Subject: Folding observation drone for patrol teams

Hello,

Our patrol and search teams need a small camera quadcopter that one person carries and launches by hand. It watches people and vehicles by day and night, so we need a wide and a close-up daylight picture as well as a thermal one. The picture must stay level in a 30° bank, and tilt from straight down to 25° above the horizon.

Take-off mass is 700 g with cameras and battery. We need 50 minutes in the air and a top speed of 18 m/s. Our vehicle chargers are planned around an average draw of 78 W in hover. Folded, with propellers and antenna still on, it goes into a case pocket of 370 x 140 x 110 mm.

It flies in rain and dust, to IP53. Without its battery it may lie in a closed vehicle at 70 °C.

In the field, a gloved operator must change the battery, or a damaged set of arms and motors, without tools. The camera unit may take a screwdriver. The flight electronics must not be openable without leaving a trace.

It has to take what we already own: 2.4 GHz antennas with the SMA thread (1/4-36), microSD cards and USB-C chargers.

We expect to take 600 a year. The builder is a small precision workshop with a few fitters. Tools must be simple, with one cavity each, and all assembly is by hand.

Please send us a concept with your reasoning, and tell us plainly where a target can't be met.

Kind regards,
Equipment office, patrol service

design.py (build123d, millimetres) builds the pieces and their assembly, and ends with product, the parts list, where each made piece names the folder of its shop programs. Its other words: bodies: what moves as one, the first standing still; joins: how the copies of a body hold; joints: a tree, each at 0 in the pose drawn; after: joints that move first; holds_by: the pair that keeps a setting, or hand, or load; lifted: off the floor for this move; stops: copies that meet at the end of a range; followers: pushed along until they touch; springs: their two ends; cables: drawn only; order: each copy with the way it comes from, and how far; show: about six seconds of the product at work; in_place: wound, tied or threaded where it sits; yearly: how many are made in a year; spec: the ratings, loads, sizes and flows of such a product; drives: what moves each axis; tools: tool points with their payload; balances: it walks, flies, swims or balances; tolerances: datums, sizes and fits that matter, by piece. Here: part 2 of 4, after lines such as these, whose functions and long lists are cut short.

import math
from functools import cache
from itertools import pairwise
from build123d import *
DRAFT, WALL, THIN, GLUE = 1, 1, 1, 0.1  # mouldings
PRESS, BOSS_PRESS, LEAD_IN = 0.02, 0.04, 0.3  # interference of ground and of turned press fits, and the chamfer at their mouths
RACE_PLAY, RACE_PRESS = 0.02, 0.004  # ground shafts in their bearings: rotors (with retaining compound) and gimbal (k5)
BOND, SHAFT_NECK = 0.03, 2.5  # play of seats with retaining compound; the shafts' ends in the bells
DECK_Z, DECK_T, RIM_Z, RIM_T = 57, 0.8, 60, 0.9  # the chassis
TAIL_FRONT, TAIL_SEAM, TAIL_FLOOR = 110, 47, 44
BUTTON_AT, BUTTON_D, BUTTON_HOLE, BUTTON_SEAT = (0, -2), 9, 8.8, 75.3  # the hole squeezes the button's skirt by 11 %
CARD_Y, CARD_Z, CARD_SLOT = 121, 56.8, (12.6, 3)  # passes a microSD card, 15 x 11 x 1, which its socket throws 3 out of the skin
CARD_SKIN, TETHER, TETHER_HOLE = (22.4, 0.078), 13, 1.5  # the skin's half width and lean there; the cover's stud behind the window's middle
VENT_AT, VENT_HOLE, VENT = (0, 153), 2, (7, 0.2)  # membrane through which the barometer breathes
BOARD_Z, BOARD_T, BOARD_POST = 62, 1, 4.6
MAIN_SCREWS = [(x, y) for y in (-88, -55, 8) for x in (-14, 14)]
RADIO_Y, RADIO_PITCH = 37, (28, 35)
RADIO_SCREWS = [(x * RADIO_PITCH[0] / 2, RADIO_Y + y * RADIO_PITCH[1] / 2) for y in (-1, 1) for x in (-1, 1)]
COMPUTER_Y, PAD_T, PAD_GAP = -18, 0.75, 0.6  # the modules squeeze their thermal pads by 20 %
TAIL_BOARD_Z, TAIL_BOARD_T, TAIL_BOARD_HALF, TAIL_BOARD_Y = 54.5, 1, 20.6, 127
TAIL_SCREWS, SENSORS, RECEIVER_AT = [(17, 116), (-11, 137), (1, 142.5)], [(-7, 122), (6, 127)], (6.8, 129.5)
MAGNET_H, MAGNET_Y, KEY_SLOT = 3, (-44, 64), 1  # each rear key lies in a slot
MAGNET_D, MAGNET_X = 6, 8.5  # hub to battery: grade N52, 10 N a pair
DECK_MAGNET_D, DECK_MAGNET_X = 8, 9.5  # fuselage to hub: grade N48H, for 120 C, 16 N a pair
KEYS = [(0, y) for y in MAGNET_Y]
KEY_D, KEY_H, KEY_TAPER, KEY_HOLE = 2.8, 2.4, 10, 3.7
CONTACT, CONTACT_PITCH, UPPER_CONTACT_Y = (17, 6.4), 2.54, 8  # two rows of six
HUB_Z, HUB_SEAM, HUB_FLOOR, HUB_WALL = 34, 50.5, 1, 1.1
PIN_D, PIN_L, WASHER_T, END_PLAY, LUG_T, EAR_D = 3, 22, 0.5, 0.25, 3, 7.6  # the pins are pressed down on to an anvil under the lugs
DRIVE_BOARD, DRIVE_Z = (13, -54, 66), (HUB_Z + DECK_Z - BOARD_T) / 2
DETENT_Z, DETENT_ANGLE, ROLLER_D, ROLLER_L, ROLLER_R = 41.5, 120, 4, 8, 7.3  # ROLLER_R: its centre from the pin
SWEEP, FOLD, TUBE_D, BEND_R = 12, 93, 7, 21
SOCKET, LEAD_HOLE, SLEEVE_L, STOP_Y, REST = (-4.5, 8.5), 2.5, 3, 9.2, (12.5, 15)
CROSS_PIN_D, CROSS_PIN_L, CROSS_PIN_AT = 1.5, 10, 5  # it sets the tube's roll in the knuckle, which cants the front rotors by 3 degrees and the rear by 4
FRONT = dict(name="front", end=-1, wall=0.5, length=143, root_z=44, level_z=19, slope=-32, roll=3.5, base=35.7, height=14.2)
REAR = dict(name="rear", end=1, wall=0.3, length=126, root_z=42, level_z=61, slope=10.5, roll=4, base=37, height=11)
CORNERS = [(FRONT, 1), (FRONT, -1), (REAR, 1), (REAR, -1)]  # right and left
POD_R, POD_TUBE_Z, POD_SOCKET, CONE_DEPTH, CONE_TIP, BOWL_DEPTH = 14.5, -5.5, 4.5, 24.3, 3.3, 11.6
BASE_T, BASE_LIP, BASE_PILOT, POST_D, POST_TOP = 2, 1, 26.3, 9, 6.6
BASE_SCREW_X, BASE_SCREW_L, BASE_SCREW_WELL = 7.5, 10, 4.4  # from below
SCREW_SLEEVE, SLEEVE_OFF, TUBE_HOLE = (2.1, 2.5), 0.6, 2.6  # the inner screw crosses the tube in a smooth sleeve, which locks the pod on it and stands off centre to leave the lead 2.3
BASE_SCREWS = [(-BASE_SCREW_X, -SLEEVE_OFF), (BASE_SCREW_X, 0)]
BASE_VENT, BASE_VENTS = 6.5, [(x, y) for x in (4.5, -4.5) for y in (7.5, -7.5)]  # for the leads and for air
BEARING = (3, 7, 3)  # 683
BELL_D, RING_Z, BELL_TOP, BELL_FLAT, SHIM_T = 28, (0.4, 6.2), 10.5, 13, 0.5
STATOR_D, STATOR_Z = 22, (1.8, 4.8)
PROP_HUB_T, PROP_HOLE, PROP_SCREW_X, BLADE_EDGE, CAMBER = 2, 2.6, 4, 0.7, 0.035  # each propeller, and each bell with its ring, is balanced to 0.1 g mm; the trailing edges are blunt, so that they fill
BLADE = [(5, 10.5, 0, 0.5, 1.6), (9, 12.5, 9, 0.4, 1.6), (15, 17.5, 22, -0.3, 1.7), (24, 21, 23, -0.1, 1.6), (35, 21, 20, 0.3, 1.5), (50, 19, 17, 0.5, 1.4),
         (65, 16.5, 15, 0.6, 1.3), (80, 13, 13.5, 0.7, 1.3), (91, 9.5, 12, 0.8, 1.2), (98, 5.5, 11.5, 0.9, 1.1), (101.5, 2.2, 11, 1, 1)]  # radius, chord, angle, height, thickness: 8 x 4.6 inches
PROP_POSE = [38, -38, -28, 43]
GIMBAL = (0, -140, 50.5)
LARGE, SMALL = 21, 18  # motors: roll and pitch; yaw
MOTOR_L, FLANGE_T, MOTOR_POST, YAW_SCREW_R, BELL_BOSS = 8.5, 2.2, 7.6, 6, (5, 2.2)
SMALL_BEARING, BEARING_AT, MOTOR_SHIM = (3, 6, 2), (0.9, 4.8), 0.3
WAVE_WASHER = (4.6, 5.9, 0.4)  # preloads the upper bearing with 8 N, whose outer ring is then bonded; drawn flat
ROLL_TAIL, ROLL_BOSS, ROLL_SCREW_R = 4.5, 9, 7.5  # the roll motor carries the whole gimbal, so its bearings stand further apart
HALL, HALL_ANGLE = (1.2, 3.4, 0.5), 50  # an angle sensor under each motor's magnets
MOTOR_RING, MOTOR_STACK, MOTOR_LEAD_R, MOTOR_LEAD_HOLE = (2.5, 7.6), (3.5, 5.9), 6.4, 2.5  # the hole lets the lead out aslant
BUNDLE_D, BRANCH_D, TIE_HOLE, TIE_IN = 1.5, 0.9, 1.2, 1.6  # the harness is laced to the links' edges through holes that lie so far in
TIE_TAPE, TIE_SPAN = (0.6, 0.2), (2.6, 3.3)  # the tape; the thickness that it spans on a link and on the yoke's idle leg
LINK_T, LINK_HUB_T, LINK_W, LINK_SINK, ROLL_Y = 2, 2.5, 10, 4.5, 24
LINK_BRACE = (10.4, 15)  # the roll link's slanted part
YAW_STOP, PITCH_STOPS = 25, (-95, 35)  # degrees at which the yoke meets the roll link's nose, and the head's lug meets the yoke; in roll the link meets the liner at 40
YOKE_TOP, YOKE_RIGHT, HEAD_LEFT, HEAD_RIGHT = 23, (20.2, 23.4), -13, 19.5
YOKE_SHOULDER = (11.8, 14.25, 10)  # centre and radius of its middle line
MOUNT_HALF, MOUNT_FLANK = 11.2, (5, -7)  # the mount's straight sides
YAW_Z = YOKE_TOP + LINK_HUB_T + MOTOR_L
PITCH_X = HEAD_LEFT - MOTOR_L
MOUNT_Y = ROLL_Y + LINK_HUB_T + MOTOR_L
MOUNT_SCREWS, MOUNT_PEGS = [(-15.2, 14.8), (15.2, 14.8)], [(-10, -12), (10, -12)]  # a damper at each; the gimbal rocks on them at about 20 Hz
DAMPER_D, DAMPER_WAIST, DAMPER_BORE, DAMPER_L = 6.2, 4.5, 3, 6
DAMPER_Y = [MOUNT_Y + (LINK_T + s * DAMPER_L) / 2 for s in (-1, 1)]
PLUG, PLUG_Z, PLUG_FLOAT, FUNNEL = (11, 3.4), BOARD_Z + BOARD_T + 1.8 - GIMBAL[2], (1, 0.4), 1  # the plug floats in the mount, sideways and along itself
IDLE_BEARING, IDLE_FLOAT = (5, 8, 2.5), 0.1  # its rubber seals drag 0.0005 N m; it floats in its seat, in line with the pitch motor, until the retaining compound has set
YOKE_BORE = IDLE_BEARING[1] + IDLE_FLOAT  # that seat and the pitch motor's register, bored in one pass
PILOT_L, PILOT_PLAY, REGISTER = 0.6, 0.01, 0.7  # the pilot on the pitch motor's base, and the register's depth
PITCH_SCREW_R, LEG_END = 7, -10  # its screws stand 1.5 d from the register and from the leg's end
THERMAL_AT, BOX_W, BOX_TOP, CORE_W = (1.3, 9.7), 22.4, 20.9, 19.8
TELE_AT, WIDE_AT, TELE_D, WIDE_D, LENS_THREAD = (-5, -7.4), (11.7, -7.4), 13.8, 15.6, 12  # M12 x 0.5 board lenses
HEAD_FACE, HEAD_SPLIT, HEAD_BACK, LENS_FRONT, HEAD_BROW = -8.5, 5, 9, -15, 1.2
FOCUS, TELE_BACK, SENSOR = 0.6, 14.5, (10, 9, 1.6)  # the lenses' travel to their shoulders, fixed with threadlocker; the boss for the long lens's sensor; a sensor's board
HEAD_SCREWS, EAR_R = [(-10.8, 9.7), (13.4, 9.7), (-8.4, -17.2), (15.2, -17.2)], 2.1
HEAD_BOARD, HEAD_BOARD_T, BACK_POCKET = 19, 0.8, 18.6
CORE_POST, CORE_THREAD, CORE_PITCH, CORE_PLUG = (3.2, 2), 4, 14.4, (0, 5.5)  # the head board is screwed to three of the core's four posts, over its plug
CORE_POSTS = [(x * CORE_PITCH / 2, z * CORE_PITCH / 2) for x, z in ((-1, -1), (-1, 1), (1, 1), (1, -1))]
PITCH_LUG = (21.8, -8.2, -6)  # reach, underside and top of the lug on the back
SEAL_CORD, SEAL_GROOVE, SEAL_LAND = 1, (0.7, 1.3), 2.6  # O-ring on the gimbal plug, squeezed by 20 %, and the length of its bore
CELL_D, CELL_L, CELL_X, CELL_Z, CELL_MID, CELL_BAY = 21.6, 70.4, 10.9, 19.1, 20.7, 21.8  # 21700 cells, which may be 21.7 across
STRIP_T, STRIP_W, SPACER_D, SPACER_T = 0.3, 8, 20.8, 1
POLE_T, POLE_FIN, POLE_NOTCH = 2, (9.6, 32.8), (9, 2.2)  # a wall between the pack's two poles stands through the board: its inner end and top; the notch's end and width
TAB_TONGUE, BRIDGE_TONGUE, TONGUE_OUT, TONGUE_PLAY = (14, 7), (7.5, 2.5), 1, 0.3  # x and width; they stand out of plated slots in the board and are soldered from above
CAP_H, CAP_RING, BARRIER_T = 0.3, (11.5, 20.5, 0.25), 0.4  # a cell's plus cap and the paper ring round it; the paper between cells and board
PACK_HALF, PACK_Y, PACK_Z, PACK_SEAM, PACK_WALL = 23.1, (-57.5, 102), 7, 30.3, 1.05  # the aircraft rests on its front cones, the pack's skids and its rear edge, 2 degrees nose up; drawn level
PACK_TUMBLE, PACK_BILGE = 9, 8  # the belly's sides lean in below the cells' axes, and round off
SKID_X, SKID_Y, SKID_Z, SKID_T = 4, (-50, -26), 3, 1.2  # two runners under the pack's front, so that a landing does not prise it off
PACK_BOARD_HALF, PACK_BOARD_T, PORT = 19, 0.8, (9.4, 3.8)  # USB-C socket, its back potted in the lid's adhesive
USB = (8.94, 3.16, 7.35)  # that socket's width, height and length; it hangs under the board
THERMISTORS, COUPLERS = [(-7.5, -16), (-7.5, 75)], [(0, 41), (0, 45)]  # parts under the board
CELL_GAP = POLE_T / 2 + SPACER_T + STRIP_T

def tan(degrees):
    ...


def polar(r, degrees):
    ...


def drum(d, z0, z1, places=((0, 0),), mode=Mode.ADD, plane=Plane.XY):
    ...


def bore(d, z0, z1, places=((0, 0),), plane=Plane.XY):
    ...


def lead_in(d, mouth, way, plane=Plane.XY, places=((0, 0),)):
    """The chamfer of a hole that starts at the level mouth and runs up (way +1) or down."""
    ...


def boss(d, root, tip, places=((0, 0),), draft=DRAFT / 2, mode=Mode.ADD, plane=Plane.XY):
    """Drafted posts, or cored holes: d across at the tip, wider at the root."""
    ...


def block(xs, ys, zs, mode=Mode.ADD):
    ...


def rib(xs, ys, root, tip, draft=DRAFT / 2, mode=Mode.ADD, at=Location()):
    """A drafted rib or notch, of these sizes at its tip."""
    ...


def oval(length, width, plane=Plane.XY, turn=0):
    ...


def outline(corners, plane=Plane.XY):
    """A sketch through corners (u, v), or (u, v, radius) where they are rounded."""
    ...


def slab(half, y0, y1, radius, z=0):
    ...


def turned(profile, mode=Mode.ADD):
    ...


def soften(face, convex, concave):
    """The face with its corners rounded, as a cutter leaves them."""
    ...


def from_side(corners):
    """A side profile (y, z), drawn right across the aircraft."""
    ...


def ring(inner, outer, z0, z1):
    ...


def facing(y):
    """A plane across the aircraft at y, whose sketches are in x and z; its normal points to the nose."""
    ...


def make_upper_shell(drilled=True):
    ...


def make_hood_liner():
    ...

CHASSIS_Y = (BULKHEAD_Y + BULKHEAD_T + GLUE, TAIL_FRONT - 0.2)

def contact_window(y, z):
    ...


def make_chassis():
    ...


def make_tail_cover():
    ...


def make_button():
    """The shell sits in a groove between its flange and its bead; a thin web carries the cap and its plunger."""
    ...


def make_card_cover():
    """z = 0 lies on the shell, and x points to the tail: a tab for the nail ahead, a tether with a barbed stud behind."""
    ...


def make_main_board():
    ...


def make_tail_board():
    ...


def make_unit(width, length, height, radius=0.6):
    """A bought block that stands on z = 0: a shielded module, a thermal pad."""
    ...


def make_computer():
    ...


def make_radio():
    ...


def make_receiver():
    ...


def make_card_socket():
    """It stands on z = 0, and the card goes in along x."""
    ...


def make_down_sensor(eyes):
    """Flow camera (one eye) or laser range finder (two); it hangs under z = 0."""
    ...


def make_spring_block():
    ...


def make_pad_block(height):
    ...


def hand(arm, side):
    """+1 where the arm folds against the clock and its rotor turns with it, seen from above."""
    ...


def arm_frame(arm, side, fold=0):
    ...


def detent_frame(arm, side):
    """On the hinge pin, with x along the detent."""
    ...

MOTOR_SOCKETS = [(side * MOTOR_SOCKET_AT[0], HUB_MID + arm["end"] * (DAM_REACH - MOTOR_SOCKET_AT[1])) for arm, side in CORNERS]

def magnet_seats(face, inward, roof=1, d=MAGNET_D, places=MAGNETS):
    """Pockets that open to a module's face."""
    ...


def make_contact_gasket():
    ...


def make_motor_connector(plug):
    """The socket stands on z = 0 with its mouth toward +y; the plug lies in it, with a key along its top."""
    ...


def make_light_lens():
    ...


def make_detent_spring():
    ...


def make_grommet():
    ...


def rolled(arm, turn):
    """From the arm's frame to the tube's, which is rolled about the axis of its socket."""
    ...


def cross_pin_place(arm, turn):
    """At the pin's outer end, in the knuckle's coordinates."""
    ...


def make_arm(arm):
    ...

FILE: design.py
def motor_frame(arm, side):
    """On the rotor's axis, at the top of the motor base."""
    return arm_frame(arm, side) * rolled(arm, hand(arm, side)) * Pos(arm["length"], 0, arm["level_z"] - POD_TUBE_Z)


def pod_profile(arm, inset):
    r, shoulder = POD_R - inset, -2 + inset / 4
    if arm is FRONT:
        return [(0, -BASE_LIP), (r, -BASE_LIP), (r, shoulder), (CONE_TIP - inset / 2, inset - CONE_DEPTH, 2 - inset), (0, inset - CONE_DEPTH)]
    return [(0, -BASE_LIP), (r, -BASE_LIP), (r, shoulder), (r - 2, inset - BOWL_DEPTH, 7.5 - inset), (0, inset - BOWL_DEPTH)]


def pod_socket(reach=20):
    return Solid.make_cylinder((TUBE_D + GLUE) / 2, reach - POD_SOCKET, Plane((-POD_SOCKET, 0, POD_TUBE_Z), z_dir=(-1, 0, 0)))


def screw_wells(arm, wall=0.0):
    """The room for the two screw heads, or that with a wall round it; in the cone each opens outward."""
    r, top, reach = BASE_SCREW_WELL / 2 + wall, wall - BASE_SCREW_L, 10
    with BuildPart() as wells:
        for x, y in BASE_SCREWS:
            plane = Plane((x + math.copysign(reach / 2, x) * (arm is FRONT), y, top))
            extrude(oval(2 * r + reach, 2 * r, plane) if arm is FRONT else Face(Wire.make_circle(r, plane)), -CONE_DEPTH, taper=-DRAFT)
    return wells.part


def make_pod(arm):
    half = TUBE_D / 2 + 1.1
    with BuildPart() as pod:
        turned(pod_profile(arm, 0))
        if arm is REAR:  # collar round the tube
            low = POD_TUBE_Z - half
            extrude(outline([(-half - 0.2, -BASE_LIP), (0.1 - half, low, half - 0.2), (half - 0.1, low, half - 0.2), (half + 0.2, -BASE_LIP)], Plane.YZ.offset(-POD_SOCKET)), 14, dir=(-1, 0, 0))
            split(bisect_by=Plane((-POD_R - 1.5, 0, 0), z_dir=(1, 0, tan(2))), keep=Keep.TOP)
        with BuildPart(mode=Mode.SUBTRACT):
            turned(pod_profile(arm, POD_R - BASE_PILOT / 2 - 0.05))
            boss(4.4, -CONE_DEPTH, -BASE_T, BASE_SCREWS[1:], mode=Mode.SUBTRACT)
            add(screw_wells(arm, WALL), mode=Mode.SUBTRACT)
            rib((-POD_R, -POD_SOCKET - 0.1), (-half, half), -CONE_DEPTH, POD_TUBE_Z + 2.2, mode=Mode.SUBTRACT)  # saddle and stop for the tube
            rib((-POD_SOCKET - 1, -POD_SOCKET + 0.9), (0.6 - half, half - 0.6), -CONE_DEPTH, POD_TUBE_Z - 1.6, mode=Mode.SUBTRACT)
        add([pod_socket(), screw_wells(arm)], mode=Mode.SUBTRACT)
        bore(TUBE_HOLE, -BASE_SCREW_L, -BASE_T, BASE_SCREWS[:1])
        bore(2.2, -BASE_SCREW_L, -BASE_T, BASE_SCREWS[1:])
        bore(1.5, -CONE_DEPTH, -BOWL_DEPTH + 2)  # drain
    return pod.part


ROTOR_BEARINGS = (-BASE_T, POST_TOP - BEARING[2])
BELL_UNDER = POST_TOP + SHIM_T
CLIP_Z, CLIP_T = -BASE_T - SHIM_T - 0.65, 0.6


def base_profile():
    seat, (low, high) = (BEARING[1] + BOND) / 2, ROTOR_BEARINGS
    outside = [(BASE_PILOT / 2, -BASE_T), (BASE_PILOT / 2, -BASE_LIP), (POD_R, -BASE_LIP), (POD_R, 0), (POST_D / 2 + 0.6, 0), (POST_D / 2 + 0.6, STATOR_Z[0]),
               (POST_D / 2, STATOR_Z[0]), (POST_D / 2, POST_TOP - 0.3), (POST_D / 2 - 0.3, POST_TOP)]
    inside = [(seat + 0.2, POST_TOP), (seat, POST_TOP - 0.2), (seat, high), (seat - 0.5, high), (seat - 0.5, low + BEARING[2]), (seat, low + BEARING[2]), (seat, low + 0.2), (seat + 0.2, low)]
    return outside, inside


def make_motor_base():
    with BuildPart() as base:
        turned([p for line in base_profile() for p in line])
        bore(2, -BASE_T, 0, BASE_SCREWS)
        bore(BASE_VENT, -BASE_T, 0, BASE_VENTS)
    return base.part


def bell_profile():
    r, top = BELL_D / 2, RING_Z[1]
    outside = [(BELL_FLAT / 2, BELL_TOP), (r, top + 0.4), (r, top), (r - 1, top), (r - 1, top - 0.6)]
    inside = [(r - 1.8, top - 0.6), (r - 2.6, top + 0.6), (r - 4, BELL_UNDER)]
    return outside, inside


PROP_SCREWS = [(-PROP_SCREW_X, 0), (PROP_SCREW_X, 0)]


def make_motor_bell():
    with BuildPart() as bell:
        turned([(0, BELL_TOP), *(p for line in bell_profile() for p in line), (0, BELL_UNDER)])
        bore(SHAFT_NECK, BELL_UNDER, BELL_TOP)
        bore(2, BELL_UNDER, BELL_TOP, PROP_SCREWS)
    return bell.part


def shaft_profile():
    r, neck, groove, top, wall = (BEARING[0] - RACE_PLAY) / 2, (SHAFT_NECK + PRESS) / 2, 2.3 / 2, BELL_TOP + PROP_HUB_T - 0.3, CLIP_Z + CLIP_T + 0.05
    return [(neck - 0.3, top), (neck, top - 0.3), (neck, BELL_UNDER), (r, BELL_UNDER), (r, wall), (groove, wall), (groove, CLIP_Z), (r, CLIP_Z), (r, CLIP_Z - 0.6), (r - 0.3, CLIP_Z - 0.9)]


def make_motor_shaft():
    line = shaft_profile()
    with BuildPart() as shaft:
        turned([(0, line[0][1]), *line, (0, line[-1][1])])
    return shaft.part


def make_stator(d, hole, stack, teeth, coil):
    """Laminations with a coil on each tooth; coil: how far the windings stand proud."""
    low, high, yoke, shoe = *stack, hole / 2 + 0.9, d / 2 - 0.6
    with BuildPart() as stator:
        with BuildSketch(Plane.XY.offset(low)):
            Circle(d / 2)
            Circle(shoe, mode=Mode.SUBTRACT)
            with PolarLocations(d / 2, teeth, 180 / teeth):
                Rectangle(2, 0.9, mode=Mode.SUBTRACT)
            Circle(yoke)
            Circle(hole / 2, mode=Mode.SUBTRACT)
        extrude(amount=high - low)
        with BuildSketch(Plane.XY.offset(low - coil)):
            inner, outer = yoke - 0.15, shoe + 0.05
            with PolarLocations((inner + outer) / 2, teeth):
                Trapezoid(outer * tan(180 / teeth) * 1.45, outer - inner, 90 - 140 / teeth, rotation=90)
        extrude(amount=high - low + 2 * coil)
    return stator.part


def make_magnet_ring(d, wall, zs, magnet, poles, free):
    """A steel ring lined with magnets; each end is left free, the upper one for the bell."""
    with BuildPart() as rotor:
        with BuildSketch(Plane.XY.offset(zs[0] + free)):
            Circle(d / 2 - wall)
            Circle(d / 2 - wall - magnet, mode=Mode.SUBTRACT)
            with PolarLocations(d / 2 - wall, poles):
                Rectangle(2 * magnet + 1, 0.7, mode=Mode.SUBTRACT)
        extrude(amount=zs[1] - zs[0] - 2 * free)
        add(ring(d - 2 * wall, d, *zs))
    return rotor.part


def blade_edges(radius, chord, angle, height, turn):
    """Leading and trailing edge of the blade on +x."""
    y, z = polar(chord / 2, angle)
    return Vector(radius, -turn * y, height + z), Vector(radius, turn * y, height - z)


def blade_curve(radius, chord, angle, height, thickness, turn, side):
    """The back (side +1), the mean line (0) or the face (-1) of a cambered section with a round nose."""
    lead, trail = blade_edges(radius, chord, angle, height, turn)
    swell, arch = Vector(0, 0, side * (thickness - BLADE_EDGE / 7) * 2 / 3), Vector(0, 0, 2.25 * CAMBER * chord)
    return Edge.make_bezier(lead, lead + swell, lead + (trail - lead) * 0.45 + swell + arch, trail + Vector(0, 0, side * BLADE_EDGE / 2))


def blade_section(*row):
    back, face = (blade_curve(*row, side) for side in (1, -1))
    return Face(Wire([back, Edge.make_line(back @ 1, face @ 1), face]))


def make_propeller(turn):
    with BuildPart() as propeller:
        blade = loft([blade_section(*row, turn) for row in BLADE])
        add(blade.rotate(Axis.Z, 180))
        drum(BELL_FLAT + 0.4, 0, PROP_HUB_T)
        bore(PROP_HOLE, 0, PROP_HUB_T)
        bore(2.2, 0, PROP_HUB_T, PROP_SCREWS)
    return propeller.part


# ---------------------------------------------------------------- gimbal; a motor's z runs from its base to its bell
ROLL_SCREWS, YAW_SCREWS, PITCH_SCREWS = LINK_SCREWS = [[(-r, 0), (r, 0)] for r in (ROLL_SCREW_R, YAW_SCREW_R, PITCH_SCREW_R)]
MOTOR_TOP = BEARING_AT[1] + SMALL_BEARING[2]
RING_WALL, RING_MAGNET = 0.6, 0.9


def gimbal_base_profile(d, tail=0, pilot=0):
    """tail: how far the lower bearing is set back, in a boss. pilot: the length of a spigot that centres it in the yoke."""
    seat, post, low, high = (SMALL_BEARING[1] + BOND) / 2, MOTOR_POST / 2, BEARING_AT[0] + SMALL_BEARING[2] - tail, BEARING_AT[1] - WAVE_WASHER[2]
    r, back, bevel = ((YOKE_BORE - PILOT_PLAY) / 2, pilot, 0.2) if pilot else (ROLL_BOSS / 2, tail, 0.3)
    rear = [(r - bevel, -back), (r, bevel - back), (r, 0)] if back else []
    outside = [*rear, (d / 2 - 1.5, 0), (d / 2, 1.5), (d / 2, FLANGE_T), (post + 0.6, FLANGE_T), (post + 0.6, MOTOR_STACK[0]), (post, MOTOR_STACK[0]), (post, MOTOR_TOP - 0.2), (post - 0.2, MOTOR_TOP)]
    inside = [(seat + 0.2, MOTOR_TOP), (seat, MOTOR_TOP - 0.2), (seat, high), (seat - 0.5, high), (seat - 0.5, low), (seat, low), (seat, bevel - back), (seat + bevel, -back)]
    return outside, inside


def make_gimbal_base(d, screws, tail=0, pilot=0):
    with BuildPart() as base:
        turned([p for line in gimbal_base_profile(d, tail, pilot) for p in line])
        bore(2, 0, FLANGE_T, screws)
        bore(MOTOR_LEAD_HOLE, 0, FLANGE_T, [(0, MOTOR_LEAD_R)])
    return base.part


def hall_place(d):
    return Rot(0, 0, HALL_ANGLE) * Pos(d / 2 - 1.6, 0, FLANGE_T)


def gimbal_bell_profile(d):
    """From the boss that goes into the link to the step that takes the ring."""
    spigot, top, rim = (BELL_BOSS[0] + BOSS_PRESS) / 2, MOTOR_L + BELL_BOSS[1], d / 2 + (1.2 if d == LARGE else 0)
    return [(spigot - 0.3, top), (spigot, top - 0.3), (spigot, MOTOR_L), (rim, MOTOR_L), (rim, MOTOR_RING[1]), (d / 2 - RING_WALL - 0.02, MOTOR_RING[1]),
            (d / 2 - RING_WALL - 0.02, MOTOR_TOP + MOTOR_SHIM)]


def make_gimbal_bell(d):
    line, r = gimbal_bell_profile(d), SHAFT_NECK / 2
    with BuildPart() as bell:
        turned([(r, line[0][1]), *line, (r, line[-1][1])])
    return bell.part


def gimbal_shaft_profile(tail=0):
    r, neck, top, shoulder = (SMALL_BEARING[0] + RACE_PRESS) / 2, (SHAFT_NECK + PRESS) / 2, MOTOR_L + BELL_BOSS[1] - 0.2, MOTOR_TOP + MOTOR_SHIM
    return [(neck - 0.3, top), (neck, top - 0.3), (neck, shoulder), (r, shoulder), (r, BEARING_AT[0] - tail), (2, BEARING_AT[0] - tail), (2, 0.2 - tail)]


def make_gimbal_shaft(tail=0):
    line = gimbal_shaft_profile(tail)
    with BuildPart() as shaft:
        turned([(0, line[0][1]), *line, (0, line[-1][1])])
    return shaft.part


def motor_holes(plane, places):
    """Countersunk holes for a motor's base; the plane lies on the link's outer face."""
    with Locations(plane):
        with Locations(*places):
            CounterSinkHole(1.1, LINK_SINK / 2, LINK_T + 0.1, counter_sink_angle=90)


def straight_tie(start, end, share, outward):
    """On a link's edge, in the middle of its thickness, that share of the way from start to end: x points away from the link, z along the cable."""
    along = Vector(end) - Vector(start)
    return Plane(Vector(start) + along * share, x_dir=outward, z_dir=along)


def shoulder_tie(degrees, side):
    """The same on the yoke's round shoulder, at its back (side +1) or its front."""
    (x, z, radius), (u, v) = YOKE_SHOULDER, polar(1, degrees)
    return Plane((x + radius * u, side * LINK_W / 2, z + radius * v), x_dir=(0, side, 0), z_dir=(side * v, 0, -side * u))


BRACE_LINE = (LINK_W / 2, ROLL_Y + LINK_HUB_T / 2, LINK_BRACE[1] + 0.5), (LINK_W / 2, LINK_BRACE[0] + 0.7, YAW_Z + LINK_T / 2)
MOUNT_TIES = [straight_tie(*((-MOUNT_HALF, MOUNT_Y + LINK_T / 2, z) for z in MOUNT_FLANK), 0.5, (-1, 0, 0))]
LINK_TIES = [straight_tie(*BRACE_LINE, share, (1, 0, 0)) for share in (0.2, 0.75)]
YOKE_TIES = [shoulder_tie(53, 1), straight_tie(*((sum(YOKE_RIGHT) / 2, LINK_W / 2, z) for z in (YOKE_SHOULDER[1], 0)), 0.05, (0, 1, 0)), shoulder_tie(88, -1),
             straight_tie((-11.4, -LINK_W / 2, YOKE_TOP + LINK_HUB_T / 2), (PITCH_X - LINK_T / 2, -LINK_W / 2, 14.1), 0.5, (0, -1, 0))]
TIES = {"Bundle tie": [MOUNT_TIES[0], LINK_TIES[0]], "Yoke tie": YOKE_TIES[:2], "Branch tie": [LINK_TIES[1], *YOKE_TIES[2:]]}


def tie_hole(at, depth=2.5):
    """At the start of a tie's hole, outside the link, with the normal along it."""
    outward = math.copysign(1, at.y_dir.dot(at.origin))
    return Plane(at.from_local_coords((-TIE_IN, outward * depth, 0)), z_dir=-outward * at.y_dir)


def tie_holes(ties):
    for at in ties:
        bore(TIE_HOLE, 0, 5, plane=tie_hole(at))


def make_tie(span, cable):
    """A turn of tape through the hole, over both faces of the link and round the cable on its edge."""
    (width, t), hole = TIE_TAPE, TIE_HOLE / 2 - TIE_IN - 0.08
    corners = lambda grow: [(x, s * y) for s in (1, -1) for x, y in ((hole - grow, span / 2 + grow), (grow / 2, span / 2 + grow), (cable + grow, cable * 0.35 + grow / 2))[::s]]
    with BuildPart() as tie:
        extrude(outline(corners(t)), width / 2, both=True)
        extrude(outline(corners(0)), width / 2, both=True, mode=Mode.SUBTRACT)
    return tie.part


NOTCH_FLOOR = PLUG_Z - PLUG[1] / 2 - PLUG_FLOAT[0]


def mount_plan():
    """In x and z: four ears round the roll motor, with a notch between the upper two for the plug."""
    (x, z), (low_x, low_z), ear, notch = MOUNT_SCREWS[1], MOUNT_PEGS[1], 3.8, PLUG[0] / 2 + PLUG_FLOAT[0]
    right = [(4, -8.5), (low_x, low_z - 1), (MOUNT_HALF, MOUNT_FLANK[1]), (MOUNT_HALF, MOUNT_FLANK[0]), (x + 1.5, z - 2), (x, z + 2), (notch, z + 2), (notch, NOTCH_FLOOR)]
    with BuildSketch() as plan:
        add(outline(right + [(-u, v) for u, v in reversed(right)]))
        with Locations(*MOUNT_SCREWS, *MOUNT_PEGS):
            Circle(ear)
    return soften(plan.face(), 0.6, 0.8)


def make_gimbal_mount():
    plane = facing(MOUNT_Y + LINK_T)
    with BuildPart() as mount:
        extrude(plane * mount_plan(), LINK_T, dir=(0, -1, 0))
        bore(DAMPER_WAIST, 0, LINK_T, MOUNT_SCREWS + MOUNT_PEGS, plane)
        bore(ROLL_BOSS + 0.3, 0, LINK_T, plane=plane)
        extrude(plane * slab(1.1, 0, MOTOR_LEAD_R + 1.1, 1.05), LINK_T, mode=Mode.SUBTRACT)  # way for the roll motor's leads
        motor_holes(Plane(plane.origin, x_dir=(1, 0, 0), z_dir=(0, 1, 0)), ROLL_SCREWS)
        tie_holes(MOUNT_TIES)
    return mount.part


def make_damper():
    """About the middle of its waist, which the mount squeezes."""
    r, waist, hole, cheek, end = DAMPER_D / 2, DAMPER_WAIST / 2 + 0.05, DAMPER_BORE / 2, LINK_T / 2, DAMPER_L / 2
    with BuildPart() as damper:
        turned([(hole, -end), (r, -end, 0.8), (r, -cheek), (waist, -cheek), (waist, cheek), (r, cheek), (r, end, 0.8), (hole, end)])
    return damper.part


def roll_link_plan():
    """In y and z: up from the roll axis, then forward over the head; the corners of a nose behind the yoke's bar are the yaw stops."""
    rear, top, (y0, z0) = ROLL_Y + LINK_HUB_T, YAW_Z + LINK_T, LINK_BRACE
    tip, high, low = LINK_W / 2 * tan(45 + YAW_STOP / 2), YOKE_TOP + LINK_HUB_T - 0.3, YOKE_TOP + 0.2
    brace = lambda z: (y0 + (ROLL_Y - y0) * (YAW_Z - z) / (YAW_Z - z0), z, 2.1)
    return outline([(ROLL_Y, -5, 0.8), (rear, -5, 0.8), (rear, 16, 6), (11.8, top, 4), (-9.3, top, 0.8), (-9.3, YAW_Z, 0.8), brace(YAW_Z), brace(high), (tip, high, 0.4), (tip, low, 0.4), brace(low),
                    (ROLL_Y, z0, 4)])


def make_roll_link():
    with BuildPart() as link:
        extrude(Plane.YZ * roll_link_plan(), LINK_W / 2, both=True)
        bore(BELL_BOSS[0], 0, -LINK_HUB_T, plane=facing(ROLL_Y))
        lead_in(BELL_BOSS[0], -LINK_HUB_T, 1, facing(ROLL_Y))
        motor_holes(Plane((0, 0, YAW_Z + LINK_T), x_dir=(0, 1, 0)), YAW_SCREWS)
        tie_holes(LINK_TIES)
    return link.part


YOKE_FOOT, YOKE_TOE = -5.2, -10.5  # of the idle leg, and of the toe on its front that is the upper pitch stop
TOE_Y = polar(math.hypot(HEAD_SPLIT, PITCH_LUG[1]), math.degrees(math.atan2(PITCH_LUG[1], HEAD_SPLIT)) - PITCH_STOPS[1])[0]


def yoke_plan():
    """In x and z: a bar under the yaw motor, a leg to the pitch motor and a leg to the idle bearing."""
    top, left, (inner, outer) = YOKE_TOP + LINK_HUB_T, PITCH_X - LINK_T, YOKE_RIGHT
    return outline([(left, LEG_END, 0.8), (PITCH_X, LEG_END, 0.8), (PITCH_X, 13.5, 3), (-11, YOKE_TOP, 3), (inner, YOKE_TOP, 9), (inner, YOKE_TOE, 0.8), (outer, YOKE_TOE, 0.8),
                    (outer, top, 11), (-11.8, top, 5), (left, 14.7, 5)])


def make_yoke():
    with BuildPart() as yoke:
        extrude(Plane.XZ * yoke_plan(), LINK_W / 2, both=True)
        block(YOKE_RIGHT, (TOE_Y, LINK_W / 2), (YOKE_TOE, YOKE_FOOT), Mode.SUBTRACT)
        bore(BELL_BOSS[0], YOKE_TOP, YOKE_TOP + LINK_HUB_T)
        lead_in(BELL_BOSS[0], YOKE_TOP + LINK_HUB_T, -1)
        bore(YOKE_BORE, PITCH_X - REGISTER, YOKE_RIGHT[1], plane=Plane.YZ)
        lead_in(YOKE_BORE, YOKE_RIGHT[1], -1, Plane.YZ)
        motor_holes(Plane((PITCH_X - LINK_T, 0, 0), x_dir=(0, 0, 1), z_dir=(-1, 0, 0)), PITCH_SCREWS)
        tie_holes(YOKE_TIES)
    return yoke.part


TRUNNION_SEAT, TRUNNION_NECK, TRUNNION_BORE, TRUNNION_WAY, TRUNNION_LINER = 2.8, 4.5, 3.4, 5, (BUNDLE_D, 3.8, 7)  # the bore passes the bundle's slim plug, then squeezes the slit liner shut on the bundle
IDLE_X = YOKE_RIGHT[1] - IDLE_BEARING[2] - 0.3


def trunnion_profile():
    r, neck, start, end = (IDLE_BEARING[0] - BOND) / 2, (TRUNNION_NECK - BOND) / 2, HEAD_RIGHT - TRUNNION_SEAT + 0.1, IDLE_X + IDLE_BEARING[2]
    return [(neck - 0.2, start), (neck, start + 0.2), (neck, HEAD_RIGHT), (r, HEAD_RIGHT), (r, end), (r + 0.45, end), (r + 0.45, end + 0.7)]


def make_trunnion():
    line = trunnion_profile()
    with BuildPart() as trunnion:
        turned([(TRUNNION_BORE / 2, line[0][1]), *line, (TRUNNION_BORE / 2, line[-1][1])])
    return trunnion.part

@cache
def head_plan(stop=False):
    """In x and z: the thermal box over two round lobes, with ears for the screws and a pad at each end of the pitch axis."""
    left, right = THERMAL_AT[0] - BOX_W / 2, THERMAL_AT[0] + BOX_W / 2
    with BuildSketch() as plan:
        add(outline([(left, BOX_TOP, 3), (left, 5), (HEAD_LEFT, 4), (HEAD_LEFT, -4), (TELE_AT[0], -13.5), (WIDE_AT[0], -13.5), (HEAD_RIGHT, -6), (HEAD_RIGHT, 3.6), (right, 3.6), (right, BOX_TOP, 3)]))
        for at, d in ((TELE_AT, TELE_D + 0.6), (WIDE_AT, WIDE_D - 0.2)):
            with Locations(at):
                Circle(d / 2)
        for x, z in HEAD_SCREWS:
            with Locations((x, z + (1 if z < 0 else 0))):
                SlotOverall(2 * EAR_R + 2, 2 * EAR_R, rotation=90) if z < 0 else Circle(EAR_R)
        if stop:
            reach, low, high = PITCH_LUG
            add(outline([(WIDE_AT[0], low), (reach, low), (reach, high), (WIDE_AT[0], high)]))
    return soften(plan.face(), 0.6, 1.6)


def core_pocket():
    x, z, half = *THERMAL_AT, CORE_W / 2 + 0.1
    return outline([(x + a * half, z + b * half, 2.1) for a, b in ((-1, -1), (1, -1), (1, 1), (-1, 1))])


def cable_slot():
    with BuildSketch() as slot:
        with Locations(((HEAD_RIGHT - TRUNNION_SEAT + 8) / 2, 0.8)):
            SlotOverall(HEAD_RIGHT - TRUNNION_SEAT - 8 + 1, 3)
    return slot.face()


FACE_T, BEZEL_D, SENSOR_T, SLOT_DEPTH, HEAD_SINK, BACK_T = 1.2, 16.4, 2, 6.5, (3.5, 1), 0.9


def make_camera_housing():
    rear, depth = facing(HEAD_SPLIT), HEAD_SPLIT - HEAD_FACE
    with BuildPart() as housing:
        extrude(rear * head_plan(), depth, dir=(0, -1, 0))
        add(from_side([(HEAD_FACE, BOX_TOP - HEAD_BROW), (HEAD_FACE + HEAD_BROW, BOX_TOP), (HEAD_FACE, BOX_TOP)]), mode=Mode.SUBTRACT)
        extrude(rear * core_pocket(), depth - FACE_T, dir=(0, -1, 0), mode=Mode.SUBTRACT)
        extrude(rear * cable_slot(), SLOT_DEPTH, dir=(0, -1, 0), mode=Mode.SUBTRACT)
        bore(BEZEL_D + 0.1, 0, depth, [THERMAL_AT], rear)
        bore(LENS_THREAD, 0, depth, [TELE_AT, WIDE_AT], rear)
        bore(1.8, 0, depth, HEAD_SCREWS, rear)
        bore(HEAD_SINK[0], depth - HEAD_SINK[1], depth, HEAD_SCREWS, rear)
        bore(BELL_BOSS[0], HEAD_LEFT, HEAD_LEFT + BELL_BOSS[1] + 0.1, plane=Plane.YZ)
        bore(TRUNNION_NECK, HEAD_RIGHT - TRUNNION_SEAT, HEAD_RIGHT, plane=Plane.YZ)
        bore(TRUNNION_BORE, HEAD_RIGHT - TRUNNION_WAY, HEAD_RIGHT, plane=Plane.YZ)
        lead_in(BELL_BOSS[0], HEAD_LEFT, 1, Plane.YZ)
        lead_in(TRUNNION_NECK, HEAD_RIGHT, -1, Plane.YZ)
    return housing.part


SENSOR_FLOORS = (TELE_BACK - 1, HEAD_BACK - BACK_T)  # long lens, wide lens


def sensor_seat(at):
    return Pos(*at) * slab(SENSOR[0] / 2 + BOND, -SENSOR[1] / 2 - BOND, SENSOR[1] / 2 + BOND, SENSOR[2])


def back_pocket():
    with BuildSketch() as pocket:
        x, z, half, low = *THERMAL_AT, BACK_POCKET / 2, -4.5
        add(outline([(x - half, z + half, 2), (x - half, low), (WIDE_AT[0] + 3.5, low), (WIDE_AT[0] + 3.5, 2.2), (x + half, 2.2), (x + half, z + half, 2)]))
        add([sensor_seat(TELE_AT), sensor_seat(WIDE_AT)])
    return soften(pocket.face(), 1.55, 0.5)


def make_camera_back():
    """Each image sensor is bonded on the floor of a seat, whose sides set its roll."""
    front = facing(HEAD_SPLIT)
    with BuildPart() as back:
        extrude(front * head_plan(stop=True), HEAD_BACK - HEAD_SPLIT, dir=(0, 1, 0))
        drum(TELE_D + 0.4, 0, HEAD_BACK - TELE_BACK, [TELE_AT], plane=facing(HEAD_BACK))
        extrude(front * back_pocket(), SENSOR_FLOORS[1] - HEAD_SPLIT, dir=(0, 1, 0), mode=Mode.SUBTRACT)
        extrude(front * sensor_seat(TELE_AT), SENSOR_FLOORS[0] - HEAD_SPLIT, dir=(0, 1, 0), mode=Mode.SUBTRACT)
        bore(1.6, 0, HEAD_SPLIT - HEAD_BACK, HEAD_SCREWS, front)
    return back.part


def make_head_board():
    """Seen from behind, so its x points to the left."""
    with BuildPart() as board:
        extrude(slab(HEAD_BOARD / 2, -HEAD_BOARD / 2, HEAD_BOARD / 2, 2), HEAD_BOARD_T)
        bore(1.8, 0, HEAD_BOARD_T, [(-x, z) for x, z in CORE_POSTS[:3]])
    return board.part


LENS_OUT, LENS_IN = HEAD_FACE - FOCUS - LENS_FRONT, 9


def make_lens(d, glass):
    """A day lens; z = 0 is its shoulder, and it looks along +z."""
    with BuildPart() as lens:
        turned([(0, -LENS_IN), (LENS_THREAD / 2, -LENS_IN), (LENS_THREAD / 2, 0), (d / 2, 0), (d / 2, LENS_OUT, 0.4), (d / 2 - 1.2, LENS_OUT), (d / 2 - 1.2, LENS_OUT - 1),
                (glass / 2 + 0.3, LENS_OUT - 1), (glass / 2, LENS_OUT - 1.8), (glass / 2, LENS_OUT - 3), (0, LENS_OUT - 3)])
    return lens.part


def make_glass(d, radius):
    crown = 1.2 + radius - math.sqrt(radius ** 2 - d ** 2 / 4)
    with BuildPart() as glass:
        with BuildSketch(Plane.XZ):
            with BuildLine():
                Polyline((0, crown), (0, 0), (d / 2 - 0.03, 0), (d / 2 - 0.03, 1.2))
                TangentArc((0, crown), (d / 2 - 0.03, 1.2), tangent=(1, 0))
            make_face()
        revolve(axis=Axis.Z)
    return glass.part


GLASSES = dict(thermal=12, tele=10.6, wide=8)
THERMAL_SEAT = 1.2  # the glass's crown lies 1 behind the bezel's rim
CORE_L = HEAD_SPLIT - HEAD_BOARD_T - HEAD_FACE - FACE_T  # to the ends of its posts


def make_thermal_core():
    """z = 0 is the front of its body."""
    with BuildPart() as core:
        back, (x, z) = CORE_POST[1] - CORE_L, CORE_PLUG
        extrude(slab(CORE_W / 2, -CORE_W / 2, CORE_W / 2, 2.1), back)
        drum(CORE_POST[0], -CORE_L, back, CORE_POSTS)
        bore(1.6, -CORE_L, CORE_THREAD - CORE_L, CORE_POSTS)
        block((x - 1.8, x + 1.8), (z - 1, z + 1), (back - 0.5, back))  # the foot of its plug
        turned([(0, 0), (BEZEL_D / 2, 0), (BEZEL_D / 2, 4.4, 0.4), (BEZEL_D / 2 - 1.2, 4.4), (GLASSES["thermal"] / 2, 3.2), (GLASSES["thermal"] / 2, THERMAL_SEAT), (0, THERMAL_SEAT)])
    return core.part


def make_image_sensor():
    with BuildPart() as sensor:
        extrude(slab(SENSOR[0] / 2, -SENSOR[1] / 2, SENSOR[1] / 2, SENSOR[2]), 0.8)
        block((-3.8, 3.8), (-3, 3), (0.8, SENSOR_T))
    return sensor.part


SEAL_AT, PLUG_IN = GLUE + SEAL_LAND / 2, 1.4


def make_plug_seal():
    width, height = (size - SEAL_GROOVE[0] + GLUE for size in PLUG)
    with BuildPart() as seal:
        with BuildSketch(Plane.XY.offset(SEAL_AT), mode=Mode.PRIVATE) as way_round:
            SlotOverall(width, height)
        path = way_round.sketch.face().outer_wire()
        with BuildSketch(Plane(path @ 0, z_dir=path % 0)):
            Circle(SEAL_CORD / 2)
        sweep(path=path)
    return seal.part


def make_gimbal_connector(plug):
    """The plug in the mount or its socket on the main board; z = 0 is the chassis's front, +z is toward the nose."""
    plate, ear = CHASSIS_Y[0] - GIMBAL[1] - MOUNT_Y - LINK_T / 2, LINK_T / 2 + PLUG_FLOAT[1]
    with BuildPart() as connector:
        if plug:
            extrude(oval(*PLUG, Plane.XY.offset(-PLUG_IN)), PLUG_IN + plate + ear + 0.8)
            with BuildSketch(Plane.XY.offset(SEAL_AT)):
                SlotOverall(PLUG[0] + 1, PLUG[1] + 1)
                SlotOverall(*(size - 2 * SEAL_GROOVE[0] for size in PLUG), mode=Mode.SUBTRACT)
            extrude(amount=SEAL_GROOVE[1] / 2, both=True, mode=Mode.SUBTRACT)
            for s in (-1, 1):  # by these ears the mount pushes it home and draws it out
                block((-8.2, 8.2), (-1.2, 1.2), (plate + s * ear, plate + s * (ear + 0.7)))
            block((-3.5, 3.5), (-0.6, 0.6), (-PLUG_IN - 4, -PLUG_IN))
            chamfer(connector.edges().group_by(Axis.Z)[0], 0.3)
        else:
            block((-5.5, 5.5), (-1.8, 1.8), (-11, -PLUG_IN))
            block((-3.55, 3.55), (-0.65, 0.65), (-PLUG_IN - 4.2, 0), Mode.SUBTRACT)
            rib((-3.55, 3.55), (-0.65, 0.65), -PLUG_IN, -PLUG_IN - 0.7, 45, Mode.SUBTRACT)
    return connector.part


# ---------------------------------------------------------------- battery
@cache
def pack_body(inset, z):
    """The pack from its seam to the level z."""
    plan = slab(PACK_HALF - inset, PACK_Y[0] + inset, PACK_Y[1] - inset, 6.6 - inset, PACK_SEAM)
    with BuildPart() as body:
        extrude(plan, z - PACK_SEAM, taper=DRAFT / 2)
        fillet(body.edges().group_by(Axis.Z)[0 if z < PACK_SEAM else -1], (6 if z < PACK_SEAM else 2.4) - inset)
    return body.part


def belly(inset):
    """The tub from its seam down, closer round the cells than its plan alone would be."""
    r, floor = PACK_HALF - CELL_X - inset - 0.1, PACK_Z + inset
    flank = lambda z: CELL_X + r / math.cos(math.radians(PACK_TUMBLE)) + (z - CELL_Z) * tan(PACK_TUMBLE)
    right = [(flank(floor), floor, PACK_BILGE - inset), (flank(HUB_Z), HUB_Z)]
    section = outline(right + [(-c[0], *c[1:]) for c in reversed(right)], facing(PACK_Y[0] - 1))
    with BuildPart() as body:
        add(pack_body(inset, floor))
        extrude(section, PACK_Y[1] - PACK_Y[0] + 2, dir=(0, 1, 0), mode=Mode.INTERSECT)
    return body.part


def port_notch(reach=3):
    return Solid.extrude(outline([(-PORT[0] / 2, PACK_SEAM + 1), (-PORT[0] / 2, PACK_SEAM - PORT[1], 1.4), (PORT[0] / 2, PACK_SEAM - PORT[1], 1.4), (PORT[0] / 2, PACK_SEAM + 1)],
                                 facing(PACK_Y[1] - 2)), (0, 2 + reach, 0))


def make_battery_tub():
    (front, rear), run = SKID_Y, PACK_Z - SKID_Z
    with BuildPart() as tub:
        add(belly(0))
        with BuildPart():
            for x in (-SKID_X, SKID_X):
                rib((x - SKID_T / 2, x + SKID_T / 2), SKID_Y, PACK_Z + 0.5, SKID_Z, DRAFT)
            add(from_side([(front, PACK_Z + 1), (front, PACK_Z), (front + run, SKID_Z, 5), (rear - run, SKID_Z, 5), (rear, PACK_Z), (rear, PACK_Z + 1)]), mode=Mode.INTERSECT)
        with BuildPart(mode=Mode.SUBTRACT):
            add(belly(PACK_WALL))
            with BuildPart(mode=Mode.SUBTRACT):  # cradles for the cells
                for y in (-58, -14, 14, 58):
                    rib((-PACK_HALF, PACK_HALF), (CELL_MID + y - 0.55, CELL_MID + y + 0.55), PACK_Z, CELL_Z - 6)
                bore(CELL_BAY, -200, 200, [(-CELL_X, CELL_Z), (CELL_X, CELL_Z)], Plane.XZ)
        add(port_notch(), mode=Mode.SUBTRACT)
    return tub.part


def make_battery_lid():
    with BuildPart() as lid:
        add(pack_body(0, HUB_Z))
        add(pack_body(PACK_WALL, HUB_Z - PACK_WALL), mode=Mode.SUBTRACT)
        inner = PACK_HALF - PACK_WALL - GLUE
        for side in (-1, 1):  # tongues that locate it in the tub
            for y in (-40, 0, 40, 80):
                rib((side * (inner - 0.9), side * inner), (y - 6, y + 6), HUB_Z - 0.9, PACK_SEAM - 1.2)
                block((side * inner, side * (inner + 0.3)), (y - 6, y + 6), (PACK_SEAM, HUB_Z - 1.6))
        magnet_seats(HUB_Z, -1)
        boss(KEY_D, HUB_Z, HUB_Z + KEY_H, KEYS, KEY_TAPER)
        extrude(contact_window(CELL_MID, HUB_Z - PACK_WALL), PACK_WALL, mode=Mode.SUBTRACT)
    return lid.part


def make_cell():
    r = CELL_D / 2
    with BuildPart() as cell:
        turned([(0, 0), (r, 0, 0.8), (r, CELL_L - 4), (r - 0.5, CELL_L - 3.5), (r, CELL_L - 3), (r, CELL_L - CAP_H, 0.8), (5, CELL_L - CAP_H), (4.5, CELL_L), (0, CELL_L)])
    return cell.part


STRIP_UP = PACK_SEAM + PACK_BOARD_T + TONGUE_OUT - CELL_Z  # from the cells' axes to the tongues' tips
TAB_Y, BRIDGE_Y = CELL_GAP - STRIP_T / 2, CELL_GAP + CELL_L + STRIP_T / 2  # the strips' middles from the pack's


def strip_flat(bridge):
    """About a cell's axis, with the tongue toward +x; a bridge joins two cells, and lies about their middle."""
    (x, width), half = BRIDGE_TONGUE if bridge else TAB_TONGUE, STRIP_W / 2
    left, right = (x + s * width / 2 - (0 if bridge else CELL_X) for s in (-1, 1))
    tip = [(right, STRIP_UP, 0.5), (left, STRIP_UP, 0.5)]
    if not bridge:
        return [(-half, -half, 2), (half, -half, 2), (right, half, 2), *tip, (left, 2 * half, 2), (-half, half, 2)]
    return [(-CELL_X - half, -half, 2), (CELL_X + half, -half, 2), (CELL_X + half, half, 2), (right, half, 1), *tip, (left, half, 1), (-CELL_X - half, half, 2)]


def make_strip(bridge):
    with BuildPart() as strip:
        extrude(outline(strip_flat(bridge)), STRIP_T / 2, both=True)
    return strip.part


def make_cell_spacer():
    with BuildPart() as spacer:
        drum(SPACER_D, -SPACER_T / 2, SPACER_T / 2)
    return spacer.part


def pole_barrier_flat():
    """About the cells' axes: a wall between the two pairs, with a fin on the left that stands higher than the poles' tongues."""
    half, low, shoulder, (end, top) = PACK_BOARD_HALF, -STRIP_W / 2 - 1, SPACER_D / 2, POLE_FIN
    return [(-half, low, 2), (half, low, 2), (half, shoulder, 1), (-end, shoulder, 0.3), (-end, top - CELL_Z, 0.5), (-half, top - CELL_Z, 0.5)]


def make_pole_barrier():
    with BuildPart() as barrier:
        extrude(outline(pole_barrier_flat()), POLE_T / 2, both=True)
    return barrier.part


def pack_board_plan(front, rear):
    """Full width as far as the pack's current runs, with a neck between each pair of magnets and a notch between the poles."""
    neck, half, head, step = MAGNET_X - 4.6, PACK_BOARD_HALF, BRIDGE_TONGUE[0] + 4, CELL_MID + 12.5
    ahead, behind = ((y - 5, y + 5) for y in MAGNET_Y)
    nose = [(head, front), (head, ahead[0]), (neck, ahead[0]), (neck, ahead[1])] if front < ahead[0] else []
    right = [*nose, (half, ahead[1]), (half, step), (head, step), (head, behind[0]), (neck, behind[0]), (neck, behind[1]), (half - 1, behind[1]), (half - 1, rear)]
    left, (end, width) = [(-x, y, 1) for x, y in reversed(right)], POLE_NOTCH
    notch = [(-x, CELL_MID + s * width / 2, 0.5) for x, s in ((half, 1), (end, 1), (end, -1), (half, -1))]
    return outline([(*c, 1) for c in right] + [c for c in left if c[1] > CELL_MID] + notch + [c for c in left if c[1] < CELL_MID])


def tongue_slots():
    """Place and length of each: the four tabs from the front left, then the front and the rear bridge."""
    tabs = [(x * TAB_TONGUE[0], CELL_MID + y * TAB_Y, TAB_TONGUE[1]) for y in (-1, 1) for x in (-1, 1)]
    bridges = [(BRIDGE_TONGUE[0], CELL_MID + y * BRIDGE_Y, BRIDGE_TONGUE[1]) for y in (-1, 1)]
    return [(x, y, width + STRIP_T + TONGUE_PLAY) for x, y, width in tabs + bridges]


def make_battery_board():
    with BuildPart() as board:
        with BuildSketch():
            add(pack_board_plan(CELL_MID - BRIDGE_Y - 2.4, PACK_Y[1] - PACK_WALL - 0.3))
            for x, y, length in tongue_slots():
                with Locations((x, y)):
                    SlotOverall(length, STRIP_T + TONGUE_PLAY, mode=Mode.SUBTRACT)
        extrude(amount=PACK_BOARD_T)
    return board.part


def make_usb_socket():
    """z = 0 is its mouth, which looks along +z."""
    width, height, length = USB
    with BuildPart() as socket:
        extrude(oval(width, height), -length)
        extrude(oval(width - 0.6, height - 0.6), -6.2, mode=Mode.SUBTRACT)
        block((-3.3, 3.3), (-0.35, 0.35), (-6.2, -0.8))
    return socket.part


def make_cell_barrier():
    """Fish paper between the cells' cans and the board, with windows for the tabs and for the parts under the board."""
    windows = [*(((x * TAB_TONGUE[0], CELL_MID), (TAB_TONGUE[1] + 0.6, 2 * CELL_GAP + 0.6)) for x in (-1, 1)), *((at, (4, 3)) for at in THERMISTORS), *((at, (9, 4.4)) for at in COUPLERS)]
    with BuildPart() as barrier:
        with BuildSketch():
            add(pack_board_plan(MAGNET_Y[0], CELL_MID + BRIDGE_Y - 0.5))
            for at, size in windows:
                with Locations(at):
                    RectangleRounded(*size, 0.2, mode=Mode.SUBTRACT)
        extrude(amount=BARRIER_T)
    return barrier.part


# ---------------------------------------------------------------- standard parts; a screw's shank points to -z
def make_screw(d, length, head_d, head_h, kind):
    r, tip = d / 2, [(0, -length), (d * 0.38, -length), (d / 2, d * 0.12 - length)]
    top = 0 if kind == "sunk" else head_h
    heads = dict(sunk=[(r, -head_h), (head_d / 2, 0)], cap=[(r, 0), (head_d / 2, 0), (head_d / 2, head_h, 0.15)], pan=[(r, 0), (head_d / 2, 0), (head_d / 2, head_h, head_h * 0.55)])
    with BuildPart() as screw:
        turned([*tip, *heads[kind], (0, top)])
        with BuildSketch(Plane.XY.offset(top)):
            RegularPolygon(d * 0.42, 6)
        extrude(amount=-head_h * 0.55, mode=Mode.SUBTRACT)
    return screw.part


def make_shoulder_screw():
    """z = 0 is its shoulder."""
    with BuildPart() as screw:
        turned([(0, -3), (0.8, -3), (1, -2.8), (1, 0), (DAMPER_BORE / 2, 0), (DAMPER_BORE / 2, DAMPER_L), (2.5, DAMPER_L), (2.5, DAMPER_L + 1.3, 0.3), (0, DAMPER_L + 1.3)])
        with BuildSketch(Plane.XY.offset(DAMPER_L + 1.3)):
            RegularPolygon(0.87, 6)
        extrude(amount=-1.2, mode=Mode.SUBTRACT)
    return screw.part


def make_pin(d, length, bevel):
    with BuildPart() as pin:
        drum(d, 0, length)
        chamfer(pin.edges().filter_by(GeomType.CIRCLE), bevel)
    return pin.part


def make_bearing(size, outer):
    hole, d, width = size
    race = hole + 0.325 * (d - hole)
    return ring(race + 0.2, d, 0, width) if outer else ring(hole, race, 0, width)


def make_clip():
    with BuildPart() as clip:
        add(ring(2.3, 6, 0, CLIP_T))
        block((0, 4), (-0.97, 0.97), (0, CLIP_T), Mode.SUBTRACT)
    return clip.part


# ---------------------------------------------------------------- where things stand
ARMS = [arm_frame(arm, side) for arm, side in CORNERS]
HANDS = [hand(arm, side) for arm, side in CORNERS]
TUBE_PLACES = [at * rolled(arm, turn) for at, (arm, _), turn in zip(ARMS, CORNERS, HANDS)]
CROSS_PINS = [at * Pos(0, 0, arm["base"]) * cross_pin_place(arm, turn) for at, (arm, _), turn in zip(ARMS, CORNERS, HANDS)]
CONNECTORS = [Location((x, y, DRIVE_Z + BOARD_T), (0, 0, 90 - 90 * arm["end"])) for (x, y), (arm, _) in zip(MOTOR_SOCKETS, CORNERS)]
MOTORS = [motor_frame(arm, side) for arm, side in CORNERS]
ROTORS = [motor * Rot(0, 0, angle) for motor, angle in zip(MOTORS, PROP_POSE)]
DETENTS = [detent_frame(arm, side) * Location((0, 0, DETENT_Z), (0, 90, 0)) for arm, side in CORNERS]
CENTRE = Pos(GIMBAL)
AHEAD, FLIP = Rot(90, 0, 0), Rot(180, 0, 0)  # z to the nose; z down
ROLL, YAW, PITCH = AXES = [CENTRE * Location(plane) for plane in (facing(MOUNT_Y), Plane((0, 0, YAW_Z), x_dir=(0, 1, 0), z_dir=(0, 0, -1)), Plane((PITCH_X, 0, 0), x_dir=(0, 0, 1), z_dir=(1, 0, 0)))]
BEARINGS = [at * Pos(0, 0, z) for at, tail in zip(AXES, (ROLL_TAIL, 0, 0)) for z in (BEARING_AT[0] - tail, BEARING_AT[1])]
HALLS = [at * hall_place(d) for at, d in zip(AXES, (LARGE, SMALL, LARGE))]
CELLS = [Location((x * CELL_X, CELL_MID + y * (CELL_GAP + CELL_L / 2), CELL_Z), (-90 * x, 0, 0)) * Pos(0, 0, -CELL_L / 2) for y in (-1, 1) for x in (-1, 1)]


def in_head(at, y):
    """A place on the camera head that looks ahead."""
    return CENTRE * Pos(at[0], y, at[1]) * AHEAD


def upright(x, y, z, side):
    """A plane across the aircraft with its y up, and its x to that side."""
    return Location(Plane((x, y, z), x_dir=(side, 0, 0), z_dir=(0, -side, 0)))


if __name__ == "__main__":
    magnet, deck_magnet = (make_pin(d, MAGNET_H, 0.15) for d in (MAGNET_D, DECK_MAGNET_D))
    motor_socket, motor_plug, cross_pin = make_motor_connector(False), make_motor_connector(True), ring(0.9, CROSS_PIN_D, 0, CROSS_PIN_L)
    pin, washer = make_pin(PIN_D, PIN_L, 0.3), ring(3.2, 7, 0, WASHER_T)
    pan_screw, tapping_screw, gasket = make_screw(2, 5, 4, 1.6, "pan"), make_screw(2, 8, 3.8, 1.6, "pan"), make_contact_gasket()
    sunk_screw, pod_screw, head_screw = make_screw(2, 4, 4.48, 1.24, "sunk"), make_screw(2, BASE_SCREW_L, 4, 1.6, "pan"), make_screw(1.6, 16, 3, 1.6, "cap")
    window, insert, spring_block, lens = make_pin(10, 0.7, 0.1), ring(2, 3, -3, 0), make_spring_block(), make_light_lens()
    spring, roller, grommet, sleeve = make_detent_spring(), make_pin(ROLLER_D, ROLLER_L, 0.4), make_grommet(), ring(2, LEAD_HOLE + 0.1, -SLEEVE_L, 0)
    front_arm, rear_arm, front_pod, rear_pod, screw_sleeve = make_arm(FRONT), make_arm(REAR), make_pod(FRONT), make_pod(REAR), ring(*SCREW_SLEEVE, -BASE_SCREW_L, -BASE_T)
    base, bell, shaft, clip, shim = make_motor_base(), make_motor_bell(), make_motor_shaft(), make_clip(), ring(3.05, 4.3, 0, SHIM_T)
    stator, magnets = make_stator(STATOR_D, POST_D + 0.04, STATOR_Z, 12, 1.05), make_magnet_ring(BELL_D, 0.98, RING_Z, 1.75, 14, 1.1)
    outer_ring, inner_ring = make_bearing(BEARING, True), make_bearing(BEARING, False)
    clockwise, anticlockwise = make_propeller(1), make_propeller(-1)
    small_outer, small_inner = make_bearing(SMALL_BEARING, True), make_bearing(SMALL_BEARING, False)
    large_bell, gimbal_shaft, gimbal_shim, wave_washer = make_gimbal_bell(LARGE), make_gimbal_shaft(), ring(3.05, 4, 0, MOTOR_SHIM), ring(*WAVE_WASHER[:2], 0, WAVE_WASHER[2])
    large_stator, small_stator = (make_stator(d - 2 * (RING_WALL + RING_MAGNET + 0.25), MOTOR_POST + 0.04, MOTOR_STACK, 9, 0.7) for d in (LARGE, SMALL))
    large_ring, small_ring = (make_magnet_ring(d, RING_WALL, MOTOR_RING, RING_MAGNET, 12, 0.6) for d in (LARGE, SMALL))
    cell, cap_ring, bridge, tab, spacer = make_cell(), ring(*CAP_RING[:2], 0, CAP_RING[2]), make_strip(True), make_strip(False), make_cell_spacer()
    sensor, hall, damper, shoulder_screw = make_image_sensor(), make_unit(*HALL, 0.1), make_damper(), make_shoulder_screw()
    core_screw, bundle_tie, yoke_tie, branch_tie = make_screw(1.6, 4, 3, 1.6, "cap"), make_tie(TIE_SPAN[0], BUNDLE_D), make_tie(TIE_SPAN[1], BUNDLE_D), make_tie(TIE_SPAN[0], BRANCH_D)
    assembly = Compound(children=[
        Location() * make_chassis(),  # Chassis-1
        Location() * make_upper_shell(),  # Upper shell-1
        Location() * make_hood_liner(),  # Hood liner-1
        Location() * make_tail_cover(),  # Tail cover-1
        Pos(*BUTTON_AT) * make_button(),  # Button-1
        Location(Plane((-CARD_SKIN[0], CARD_Y, CARD_Z), x_dir=(0, 1, 0), z_dir=(-1, 0, CARD_SKIN[1]))) * make_card_cover(),  # Card cover-1
        Pos(*VENT_AT, TAIL_FLOOR + WALL) * make_pin(*VENT, 0.05),  # Vent membrane-1
        *[Pos(x, y, TAIL_FLOOR + WALL) * window for x, y in SENSORS],  # Sensor window
        *[in_head(at, DAMPER_Y[1]) * insert for at in MOUNT_SCREWS],  # Insert
        Pos(0, 0, BOARD_Z) * make_main_board(),  # Main board-1
        Pos(0, COMPUTER_Y, BOARD_Z) * make_computer(),  # Computer-1
        Pos(0, COMPUTER_Y, DECK_Z + DECK_T) * make_unit(22, 32, PAD_T),  # Thermal pad-1
        Pos(0, RADIO_Y, DECK_Z + DECK_T) * make_unit(22, 32, PAD_T),  # Thermal pad-2
        Pos(0, RADIO_Y, BOARD_Z) * make_radio(),  # Radio-1
        *[Pos(x, y, BOARD_Z + BOARD_T) * pan_screw for x, y in MAIN_SCREWS + RADIO_SCREWS],  # Board screw
        Pos(0, UPPER_CONTACT_Y, BOARD_Z) * FLIP * make_pad_block(BOARD_Z - DECK_Z),  # Fuselage contacts-1
        in_head((0, PLUG_Z), CHASSIS_Y[0] - GIMBAL[1]) * make_gimbal_connector(False),  # Gimbal socket-1
        Pos(0, 0, TAIL_BOARD_Z) * make_tail_board(),  # Tail board-1
        *[Pos(x, y, TAIL_BOARD_Z + TAIL_BOARD_T) * tapping_screw for x, y in TAIL_SCREWS],  # Tapping screw
        Pos(*RECEIVER_AT, TAIL_BOARD_Z + TAIL_BOARD_T) * make_receiver(),  # Satellite receiver-1
        Pos(0.1 - TAIL_BOARD_HALF, CARD_Y, TAIL_BOARD_Z + TAIL_BOARD_T) * make_card_socket(),  # Card socket-1
        Pos(*SENSORS[0], TAIL_BOARD_Z) * make_down_sensor(1),  # Flow camera-1
        Pos(*SENSORS[1], TAIL_BOARD_Z) * make_down_sensor(2),  # Range finder-1
